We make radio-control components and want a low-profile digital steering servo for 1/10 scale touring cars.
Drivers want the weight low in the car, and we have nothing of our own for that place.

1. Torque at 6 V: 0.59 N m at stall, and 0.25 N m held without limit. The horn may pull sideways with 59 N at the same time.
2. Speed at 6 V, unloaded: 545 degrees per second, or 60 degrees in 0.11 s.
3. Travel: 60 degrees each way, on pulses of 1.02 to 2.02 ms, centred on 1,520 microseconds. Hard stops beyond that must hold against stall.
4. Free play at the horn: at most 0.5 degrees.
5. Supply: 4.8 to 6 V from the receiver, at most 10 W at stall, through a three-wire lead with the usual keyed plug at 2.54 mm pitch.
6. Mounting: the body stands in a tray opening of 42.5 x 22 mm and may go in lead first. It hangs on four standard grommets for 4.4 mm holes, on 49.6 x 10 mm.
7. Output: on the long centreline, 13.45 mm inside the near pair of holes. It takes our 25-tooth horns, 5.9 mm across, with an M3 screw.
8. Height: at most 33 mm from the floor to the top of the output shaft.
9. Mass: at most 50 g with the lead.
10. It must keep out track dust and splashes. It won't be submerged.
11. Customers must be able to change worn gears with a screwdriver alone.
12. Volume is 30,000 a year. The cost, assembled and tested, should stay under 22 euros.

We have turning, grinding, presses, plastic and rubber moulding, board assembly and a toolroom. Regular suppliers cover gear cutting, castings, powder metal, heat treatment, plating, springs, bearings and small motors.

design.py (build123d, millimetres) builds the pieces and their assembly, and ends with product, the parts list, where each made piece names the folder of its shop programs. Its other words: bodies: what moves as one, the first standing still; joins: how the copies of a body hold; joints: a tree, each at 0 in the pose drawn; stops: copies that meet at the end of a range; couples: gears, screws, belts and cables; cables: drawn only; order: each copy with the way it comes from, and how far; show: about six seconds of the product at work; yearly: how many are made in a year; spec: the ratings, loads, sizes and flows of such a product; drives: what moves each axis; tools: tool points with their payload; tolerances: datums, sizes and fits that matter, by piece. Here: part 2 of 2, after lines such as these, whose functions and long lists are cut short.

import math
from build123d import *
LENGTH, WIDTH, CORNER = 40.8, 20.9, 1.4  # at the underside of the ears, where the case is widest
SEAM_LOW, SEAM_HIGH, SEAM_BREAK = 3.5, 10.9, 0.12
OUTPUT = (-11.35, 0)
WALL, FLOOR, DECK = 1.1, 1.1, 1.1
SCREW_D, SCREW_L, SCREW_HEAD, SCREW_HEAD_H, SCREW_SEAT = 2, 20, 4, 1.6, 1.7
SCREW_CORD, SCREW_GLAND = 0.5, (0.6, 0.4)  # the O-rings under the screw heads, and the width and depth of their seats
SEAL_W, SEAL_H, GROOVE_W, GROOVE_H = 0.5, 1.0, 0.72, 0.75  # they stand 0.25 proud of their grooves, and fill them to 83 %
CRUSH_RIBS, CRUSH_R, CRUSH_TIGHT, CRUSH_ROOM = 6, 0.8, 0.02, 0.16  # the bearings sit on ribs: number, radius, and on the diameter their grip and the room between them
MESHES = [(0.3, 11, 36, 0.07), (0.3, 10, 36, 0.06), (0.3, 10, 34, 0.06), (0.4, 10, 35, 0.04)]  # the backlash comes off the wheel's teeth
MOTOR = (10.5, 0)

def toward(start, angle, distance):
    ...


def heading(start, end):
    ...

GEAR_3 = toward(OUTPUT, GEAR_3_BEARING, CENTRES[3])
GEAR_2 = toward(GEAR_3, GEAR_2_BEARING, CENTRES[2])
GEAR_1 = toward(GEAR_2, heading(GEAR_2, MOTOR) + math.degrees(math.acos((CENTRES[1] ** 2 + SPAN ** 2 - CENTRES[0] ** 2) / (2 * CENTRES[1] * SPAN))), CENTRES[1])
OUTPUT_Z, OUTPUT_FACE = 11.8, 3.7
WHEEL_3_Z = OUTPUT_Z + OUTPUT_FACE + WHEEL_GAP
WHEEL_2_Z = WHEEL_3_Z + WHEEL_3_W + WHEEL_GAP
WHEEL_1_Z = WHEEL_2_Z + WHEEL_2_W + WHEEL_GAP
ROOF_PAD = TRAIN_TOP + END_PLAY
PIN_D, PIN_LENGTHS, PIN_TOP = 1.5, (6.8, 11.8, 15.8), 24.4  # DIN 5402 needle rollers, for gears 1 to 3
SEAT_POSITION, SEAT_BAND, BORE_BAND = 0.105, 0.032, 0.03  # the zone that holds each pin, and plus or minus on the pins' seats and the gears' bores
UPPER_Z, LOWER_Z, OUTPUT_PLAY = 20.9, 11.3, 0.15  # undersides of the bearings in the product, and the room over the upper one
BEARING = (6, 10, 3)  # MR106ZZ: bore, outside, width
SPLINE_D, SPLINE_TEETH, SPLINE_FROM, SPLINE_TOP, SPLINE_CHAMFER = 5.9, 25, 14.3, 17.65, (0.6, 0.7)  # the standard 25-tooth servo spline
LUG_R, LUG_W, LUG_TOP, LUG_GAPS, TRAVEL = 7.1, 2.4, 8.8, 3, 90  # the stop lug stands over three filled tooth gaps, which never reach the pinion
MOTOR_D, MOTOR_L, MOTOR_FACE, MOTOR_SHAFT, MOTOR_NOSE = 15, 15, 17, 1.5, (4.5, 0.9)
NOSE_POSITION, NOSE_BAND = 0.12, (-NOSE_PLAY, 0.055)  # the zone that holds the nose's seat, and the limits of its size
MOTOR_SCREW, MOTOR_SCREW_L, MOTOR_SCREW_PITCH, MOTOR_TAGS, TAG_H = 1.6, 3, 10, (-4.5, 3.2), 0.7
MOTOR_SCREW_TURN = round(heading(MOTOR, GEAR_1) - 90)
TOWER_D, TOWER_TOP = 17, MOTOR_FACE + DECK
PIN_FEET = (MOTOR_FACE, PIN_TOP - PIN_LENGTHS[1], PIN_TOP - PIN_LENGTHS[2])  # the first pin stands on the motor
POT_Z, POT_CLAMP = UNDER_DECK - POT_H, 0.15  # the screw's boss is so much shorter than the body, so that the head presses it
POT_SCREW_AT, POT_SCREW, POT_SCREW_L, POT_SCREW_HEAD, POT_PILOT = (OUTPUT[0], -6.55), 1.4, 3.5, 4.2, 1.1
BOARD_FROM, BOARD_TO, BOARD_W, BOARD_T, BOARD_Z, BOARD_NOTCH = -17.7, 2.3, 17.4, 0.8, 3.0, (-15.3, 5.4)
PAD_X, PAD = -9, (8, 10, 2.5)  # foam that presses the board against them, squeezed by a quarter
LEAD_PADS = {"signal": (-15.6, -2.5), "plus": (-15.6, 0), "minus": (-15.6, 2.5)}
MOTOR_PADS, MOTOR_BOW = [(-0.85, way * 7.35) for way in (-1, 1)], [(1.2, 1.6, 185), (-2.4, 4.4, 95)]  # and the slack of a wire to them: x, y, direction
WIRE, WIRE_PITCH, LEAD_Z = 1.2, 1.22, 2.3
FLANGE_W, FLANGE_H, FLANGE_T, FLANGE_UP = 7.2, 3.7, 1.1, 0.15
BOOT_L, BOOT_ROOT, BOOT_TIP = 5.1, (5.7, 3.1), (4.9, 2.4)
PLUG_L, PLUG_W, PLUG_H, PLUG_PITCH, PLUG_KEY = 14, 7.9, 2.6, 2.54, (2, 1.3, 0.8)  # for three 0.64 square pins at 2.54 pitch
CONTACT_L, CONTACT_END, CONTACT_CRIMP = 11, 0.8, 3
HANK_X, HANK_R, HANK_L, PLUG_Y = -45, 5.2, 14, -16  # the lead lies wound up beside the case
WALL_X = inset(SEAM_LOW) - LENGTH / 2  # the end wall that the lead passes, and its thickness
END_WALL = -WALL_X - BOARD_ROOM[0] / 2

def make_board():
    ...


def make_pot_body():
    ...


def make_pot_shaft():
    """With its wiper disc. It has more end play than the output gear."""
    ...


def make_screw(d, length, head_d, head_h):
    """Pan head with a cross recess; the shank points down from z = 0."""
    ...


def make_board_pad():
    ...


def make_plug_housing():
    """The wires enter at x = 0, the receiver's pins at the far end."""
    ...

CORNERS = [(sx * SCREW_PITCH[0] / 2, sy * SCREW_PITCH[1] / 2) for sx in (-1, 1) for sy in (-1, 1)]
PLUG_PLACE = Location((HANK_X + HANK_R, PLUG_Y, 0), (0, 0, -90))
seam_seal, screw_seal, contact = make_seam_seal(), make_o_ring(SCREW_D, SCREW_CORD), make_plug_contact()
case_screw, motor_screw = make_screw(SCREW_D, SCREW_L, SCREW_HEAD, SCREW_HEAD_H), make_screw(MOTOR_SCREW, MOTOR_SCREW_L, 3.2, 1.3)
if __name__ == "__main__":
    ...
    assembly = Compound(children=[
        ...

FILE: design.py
        *[Location((*toward(MOTOR, MOTOR_SCREW_TURN + turn, MOTOR_SCREW_PITCH / 2), TOWER_TOP)) * motor_screw for turn in (0, 180)],  # Motor screw
        Location((*OUTPUT, POT_Z)) * make_pot_body(),  # Potentiometer body-1
        Location((*OUTPUT, POT_Z)) * make_pot_shaft(),  # Potentiometer shaft-1
        Location((*POT_SCREW_AT, POT_Z), (180, 0, 0)) * make_screw(POT_SCREW, POT_SCREW_L, POT_SCREW_HEAD, 0.9),  # Potentiometer screw-1
        Location((0, 0, BOARD_Z)) * make_board(),  # Control board-1
        Location((PAD_X, 0, FLOOR)) * make_board_pad(),  # Board pad-1
        Location((0, 0, SEAM_HIGH - GROOVE_H / 2)) * seam_seal,  # Seam seal-1
        Location((0, 0, SEAM_LOW + GROOVE_H / 2)) * seam_seal,  # Seam seal-2
        *[Location((*at, SCREW_SEAT), (180, 0, 0)) * case_screw for at in CORNERS],  # Case screw
        *[Location((*at, SCREW_SEAT + SCREW_GLAND[1] / 2)) * screw_seal for at in CORNERS],  # Screw seal
        PLUG_PLACE * make_plug_housing(),  # Plug housing-1
        *[PLUG_PLACE * Location((PLUG_L - CONTACT_END, k * PLUG_PITCH, PLUG_H / 2)) * contact for k in (-1, 0, 1)],  # Plug contact
    ])


# ---- Wires
def lead_wire(k, pad):
    """Wire k of the flat lead (-1 white, 0 red, 1 black): from its pad through the strain relief, twice round the hank, to its contact."""
    side, low, rise = k * WIRE_PITCH, WIRE / 2, WIRE + 0.1
    wall = (WALL_X + END_WALL, side)
    way = [([*pad, LEAD_Z + 0.1], [*toward((0, 0), 2 * heading(wall, pad), -1), 0]), ([*wall, LEAD_Z], [-1, 0, 0]), ([WALL_X - FLANGE_T - BOOT_L, side, LEAD_Z], [-1, 0, 0])]
    left, right = HANK_X - HANK_R, HANK_X + HANK_R
    run = [(-30, -1.1, 2, 214), (-33.5, -3.8, 1.4, 217), (right, -7.5, low, 200), (HANK_X, -8.3, low, 175), (left, -3, low, 90)]
    for z in (low, low + rise):
        run += [(left, HANK_L, z, 90), (HANK_X, HANK_L + HANK_R, z, 0), (right, HANK_L, z, -90), (right, 0, z + rise, -90)]
        run += [(HANK_X, -HANK_R, z + rise, 180), (left, 0, z + rise, 90)] if z == low else [(right, -9, low + rise + 0.2, -90)]
    for x, y, z, angle in run:
        way.append(([*toward((x, y), angle - 90, side), z], [*toward((0, 0), angle, 1), 0]))
    for depth in (0, PLUG_L - CONTACT_END - CONTACT_L + CONTACT_CRIMP):
        way.append(([right - k * PLUG_PITCH, PLUG_Y - depth, PLUG_H / 2], [0, -1, 0]))
    return [["case", *point] for point in way]


def motor_wire(side, pad):
    """From a tag, in a slack bow under the board, up into its hole."""
    z, bow = MOTOR_FACE - MOTOR_L - 0.45, [(x, side * y, side * angle) for x, y, angle in MOTOR_BOW]
    way = [([MOTOR[0] + MOTOR_TAGS[0] - 0.15, side * MOTOR_TAGS[1], z], [-1, 0, 0]), *[([x, y, z], [*toward((0, 0), angle, 1), 0]) for x, y, angle in bow]]
    return [["case", *point] for point in (*way, ([*pad, BOARD_Z - 0.3], [*toward((0, 0), heading(bow[-1][:2], pad), 0.8), 0.6]))]


def hinge(name, at, z, **more):
    return {"name": name, "type": "hinge", "on": "case", "moves": name, "at": [*at, z], "axis": [0, 0, 1], **more}


def made(folder, material, finish):
    return {"folder": folder, "material": material, "finish": finish}


def bought(name, material, finish, grams, **more):
    return {"bought": name, "material": material, "finish": finish, "grams": grams, **more}


def male(d, pitch, length):
    return [{"male": True, "d": d, "pitch": pitch, "from": [0, 0, 0], "to": [0, 0, -length]}]


def put(*copies, way=(0, 0, 1), travel=25):
    return {"put": list(copies), "from": list(way), "travel": travel}


def four(name):
    return [f"{name}-{n}" for n in range(1, 5)]


def pin_seat(at, z):
    return {"at": [*at, z], "size": [-SEAT_BAND, SEAT_BAND], "position": SEAT_POSITION}


def train_datums(seat_d, seat_z, pin_z):
    """The upper seam, the seat of the output's bearing, and the seat of the first pin."""
    return [[0, WIDTH / 2 - 0.3, SEAM_HIGH], [OUTPUT[0], seat_d / 2, seat_z], [*GEAR_1, pin_z]]


BELOW = (0, 0, -1)
HORN_HOLE = [OUTPUT[0] - 10, OUTPUT[1], OUTPUT_Z + SPLINE_TOP]
PINS = ["Gear pin-1", "Second gear pin-1", "Third gear pin-1"]
CASE_FINISH = "#38383a plastic"
MOTOR_NAME = "coreless DC motor 15 x 15, shaft 1.5 with a flat, 6 V, 14400 rpm, 6.7 mN m and 1.7 A at stall"
POT_NAME = "servo potentiometer 10 x 10 x 4 with board pins, 5k linear over 220 degrees, shaft 3 with one flat"
PLUG_NAME = "keyed three-way servo plug, 2.54 pitch, with crimp contacts, 3 A"
BEARING_NAME = "ball bearing MR106ZZ 6 x 10 x 3"
PIN_NAMES = [f"needle roller {PIN_D} x {length}, DIN 5402, hardened and ground" for length in PIN_LENGTHS]

product = {
    "name": "Low-profile digital RC servo",
    "yearly": 30000,
    "pieces": {
        "Top case": made("top_case", "PBT-GF30", CASE_FINISH),
        "Middle case": made("middle_case", "PBT-GF30", CASE_FINISH),
        "Bottom case": made("bottom_case", "PBT-GF30", CASE_FINISH),
        "Label": made("label", "PET", "#1c1c1e plastic"),
        "Strain relief": made("strain_relief", "TPE", "black rubber"),
        "Seam seal": made("seam_seal", "silicone", "black rubber"),
        "Output gear": made("output_gear", "stainless steel 420", "stainless steel"),
        "Coupler": made("coupler", "acetal (POM)", "white plastic"),
        "Third gear": made("third_gear", "alloy steel 42CrMo4", "steel"),
        "Second gear": made("second_gear", "alloy steel 42CrMo4", "steel"),
        "First pinion": made("first_pinion", "alloy steel 42CrMo4", "steel"),
        "First wheel": made("first_wheel", "acetal (POM)", "white plastic"),
        "Motor pinion": made("motor_pinion", "alloy steel 42CrMo4", "steel"),
        "Control board": made("control_board", "FR4", "green plastic"),
        "Motor can": bought(MOTOR_NAME, "steel, nickel plated", "nickel", 12.5, threads=[
            {"male": False, "d": MOTOR_SCREW, "pitch": 0.35, "from": [*toward((0, 0), MOTOR_SCREW_TURN + turn, MOTOR_SCREW_PITCH / 2), 0], "to": [*toward((0, 0), MOTOR_SCREW_TURN + turn, MOTOR_SCREW_PITCH / 2), -2.6]} for turn in (0, 180)]),
        "Motor rotor": bought(MOTOR_NAME, "copper", "copper", 2.0),
        "Potentiometer body": bought(POT_NAME, "PBT", "black plastic", 0.9),
        "Potentiometer shaft": bought(POT_NAME, "brass", "nickel", 0.8),
        # Each bearing's balls and shields are drawn as one with its outer ring
        "Upper bearing inner ring": bought(BEARING_NAME, "bearing steel", "steel", 0.25),
        "Upper bearing outer ring": bought(BEARING_NAME, "bearing steel", "steel", 0.5),
        "Lower bearing inner ring": bought(BEARING_NAME, "bearing steel", "steel", 0.25),
        "Lower bearing outer ring": bought(BEARING_NAME, "bearing steel", "steel", 0.5),
        "Gear pin": bought(PIN_NAMES[0], "hardened steel, 60 HRC", "ground steel", 0.09),
        "Second gear pin": bought(PIN_NAMES[1], "hardened steel, 60 HRC", "ground steel", 0.16),
        "Third gear pin": bought(PIN_NAMES[2], "hardened steel, 60 HRC", "ground steel", 0.22),
        "Case screw": bought("thread-forming pan head screw for plastics 2 x 20, head 4 x 1.6, cross recess", "steel", "blackened steel", 0.52, threads=male(SCREW_D, -0.65, SCREW_L)),
        "Potentiometer screw": bought("thread-forming washer head screw for plastics 1.4 x 3.5, cross recess", "steel", "zinc steel", 0.12, threads=male(POT_SCREW, -0.45, POT_SCREW_L)),
        "Motor screw": {"bought": "ISO7045 M1.6x3"},
        "Shaft seal": bought("O-ring 4.8 x 0.8, NBR", "rubber NBR", "black rubber", 0.01),
        "Screw seal": bought("O-ring 2 x 0.5, NBR", "rubber NBR", "black rubber", 0.002),
        "Board pad": bought("self-adhesive foam pad 8 x 10 x 2.5", "foam", "black rubber", 0.03),
        "Plug housing": bought(PLUG_NAME, "PBT", CASE_FINISH, 0.25),
        "Plug contact": bought(PLUG_NAME, "phosphor bronze", "gold", 0.08),
    },
    "bodies": {
        "case": ["Middle case-1"],
        "output": ["Output gear-1", "Shaft seal-1", "Coupler-1", "Potentiometer shaft-1", "Upper bearing inner ring-1", "Lower bearing outer ring-1"],
        "gear 3": ["Third gear-1"],
        "gear 2": ["Second gear-1"],
        "gear 1": ["First pinion-1", "First wheel-1"],
        "rotor": ["Motor rotor-1", "Motor pinion-1"],
    },
    "joins": [
        ["Label-1", "Top case-1", "glue"], ["Board pad-1", "Bottom case-1", "glue"],
        ["Motor screw-1", "Motor can-1", "glue"], ["Motor screw-2", "Motor can-1", "glue"],  # thread locker
        ["Motor pinion-1", "Motor rotor-1", "glue"],  # the flat drives it, and retaining compound keeps it on: a coreless rotor bears no pressing
        *[[pin, "Middle case-1", "press"] for pin in PINS],
        ["Coupler-1", "Output gear-1", "press"], ["Coupler-1", "Potentiometer shaft-1", "press"],
        ["Lower bearing outer ring-1", "Output gear-1", "press"], ["First wheel-1", "First pinion-1", "press"],
        ["Potentiometer body-1", "Control board-1", "solder"],
    ],
    "joints": [
        hinge("output", OUTPUT, UPPER_Z, range=[-TRAVEL, TRAVEL]),  # from stop to stop; the usual pulses command 60 each way
        hinge("gear 3", GEAR_3, WHEEL_3_Z),
        hinge("gear 2", GEAR_2, WHEEL_2_Z),
        hinge("gear 1", GEAR_1, WHEEL_1_Z),
        hinge("rotor", MOTOR, MOTOR_FACE),
    ],
    "stops": [{"joint": "output", "at": end, "between": ["Output gear-1", "Top case-1"]} for end in (-TRAVEL, TRAVEL)],
    "couples": [
        {"follows": "gear 3", "drive": "output", "ratio": -MESHES[3][2] / MESHES[3][1], "between": ["Third gear-1", "Output gear-1"]},
        {"follows": "gear 2", "drive": "gear 3", "ratio": -MESHES[2][2] / MESHES[2][1], "between": ["Second gear-1", "Third gear-1"]},
        {"follows": "gear 1", "drive": "gear 2", "ratio": -MESHES[1][2] / MESHES[1][1], "between": ["First pinion-1", "Second gear-1"]},
        {"follows": "rotor", "drive": "gear 1", "ratio": -MESHES[0][2] / MESHES[0][1], "between": ["Motor pinion-1", "First wheel-1"]},
    ],
    # 140 : 1 at 70 %, and 14400 rpm gives 617 degrees per second without drag. Behind 0.2 ohm of lead, bridge and shunt the motor stalls at 1.6 A and 6.3 mN m.
    "drives": [{"joint": "output", "by": ["Motor can-1", "Motor rotor-1"], "rated": 0.25, "peak": 0.62, "speed": 617, "brake": False}],
    "tools": [{"on": "Output gear-1", "at": HORN_HOLE, "payload_kg": 6}],
    # Supply, 4.8 to 6 V, 1.6 A at most: from the receiver by the red and black wires to J1; it feeds the bridge Q1 to Q4 and the regulator U2.
    # Logic, 4 V, 10 mA: from U2 to the controller U1 and the potentiometer.
    # Motor: from the bridge by J2 and two wires; U1 reads its current at the shunt R9. Potentiometer: its pins stand in J3, which leads to U1's analogue input.
    # Command pulse: by the white wire, J1 and R1 to U1. There is no holding brake and no stop button.
    "cables": [
        *[{"d": WIRE, "finish": f"{colour} plastic", "through": lead_wire(k, LEAD_PADS[pad])} for k, colour, pad in ((-1, "white", "signal"), (0, "red", "plus"), (1, "black", "minus"))],
        *[{"d": 0.8, "finish": f"{colour} plastic", "through": motor_wire(side, pad)} for colour, side, pad in zip(("black", "red"), (-1, 1), MOTOR_PADS)],
    ],
    "order": [
        put("Middle case-1"),
        {"group": "motor", "steps": [put("Motor can-1", "Motor rotor-1"), put("Motor pinion-1")]}, put("@motor", way=BELOW), put("Motor screw-1", "Motor screw-2"),
        put("Potentiometer body-1", "Potentiometer shaft-1", way=BELOW), put("Potentiometer screw-1", way=BELOW),
        put(*PINS),  # pins, teeth and the shaft's seal get a plastic-safe synthetic EP grease
        {"group": "output", "steps": [put("Output gear-1"), put("Coupler-1", way=BELOW), put("Lower bearing inner ring-1", "Lower bearing outer ring-1", way=BELOW)]}, put("@output"),
        put("Third gear-1"), put("Second gear-1"),
        {"group": "gear 1", "steps": [put("First pinion-1"), put("First wheel-1")]}, put("@gear 1"),
        put("Upper bearing inner ring-1", "Upper bearing outer ring-1"), put("Shaft seal-1"), put("Seam seal-1"), put("Top case-1"),
        # The case now lies on its roof. The lead is threaded through the strain relief and soldered to the board first.
        # The board drops over the potentiometer's pins; these and the motor's wires are soldered on its open underside.
        put("Seam seal-2", way=BELOW), put("Control board-1", way=BELOW), put("Strain relief-1", way=BELOW),
        {"group": "bottom", "steps": [put("Bottom case-1"), put("Board pad-1")]}, put("@bottom", way=BELOW),
        put(*four("Screw seal"), way=BELOW), put(*four("Case screw"), way=BELOW), put("Label-1"),
        put("Plug housing-1", "Plug contact-1", "Plug contact-2", "Plug contact-3"),
    ],
    "show": [{"move": {"output": 60}, "seconds": 1}, {"move": {"output": -60}, "seconds": 1.5}, {"move": {"output": TRAVEL}, "seconds": 1.2}, {"move": {"output": -TRAVEL}, "seconds": 1.5}, {"move": {"output": 0}, "seconds": 0.8}],
    # In both case sections the axes of the train are measured from the output's bearing.
    "tolerances": {
        "Middle case": {"datums": train_datums(BEARING[0] - CRUSH_ROOM, LOWER_Z + 1, PIN_FEET[0] + 0.5),
                        "features": [*[pin_seat(at, foot + 0.5) for at, foot in zip((GEAR_1, GEAR_2, GEAR_3), PIN_FEET)],
                                     {"at": [*MOTOR, MOTOR_FACE + 0.5], "size": list(NOSE_BAND), "position": NOSE_POSITION}]},
        "Top case": {"datums": train_datums(BEARING[1] + CRUSH_ROOM, UPPER_Z + 1, ROOF_PAD + 1), "features": [pin_seat(at, ROOF_PAD + 1) for at in (GEAR_1, GEAR_2, GEAR_3)]},
        **{gear: {"features": [{"at": [0, 0, 1], "size": [-BORE_BAND, BORE_BAND]}]} for gear in ("First pinion", "Second gear", "Third gear")},
    },
    "spec": {"grams": 45, "volts": 6, "watts": 10, "loads": [{"joint": "output", "newton_metres": 0.59}, {"on": "Output gear-1", "newtons": 59, "way": [0, 1, 0], "at": [*OUTPUT, OUTPUT_Z + SPLINE_TOP - 1.5]}]},
}
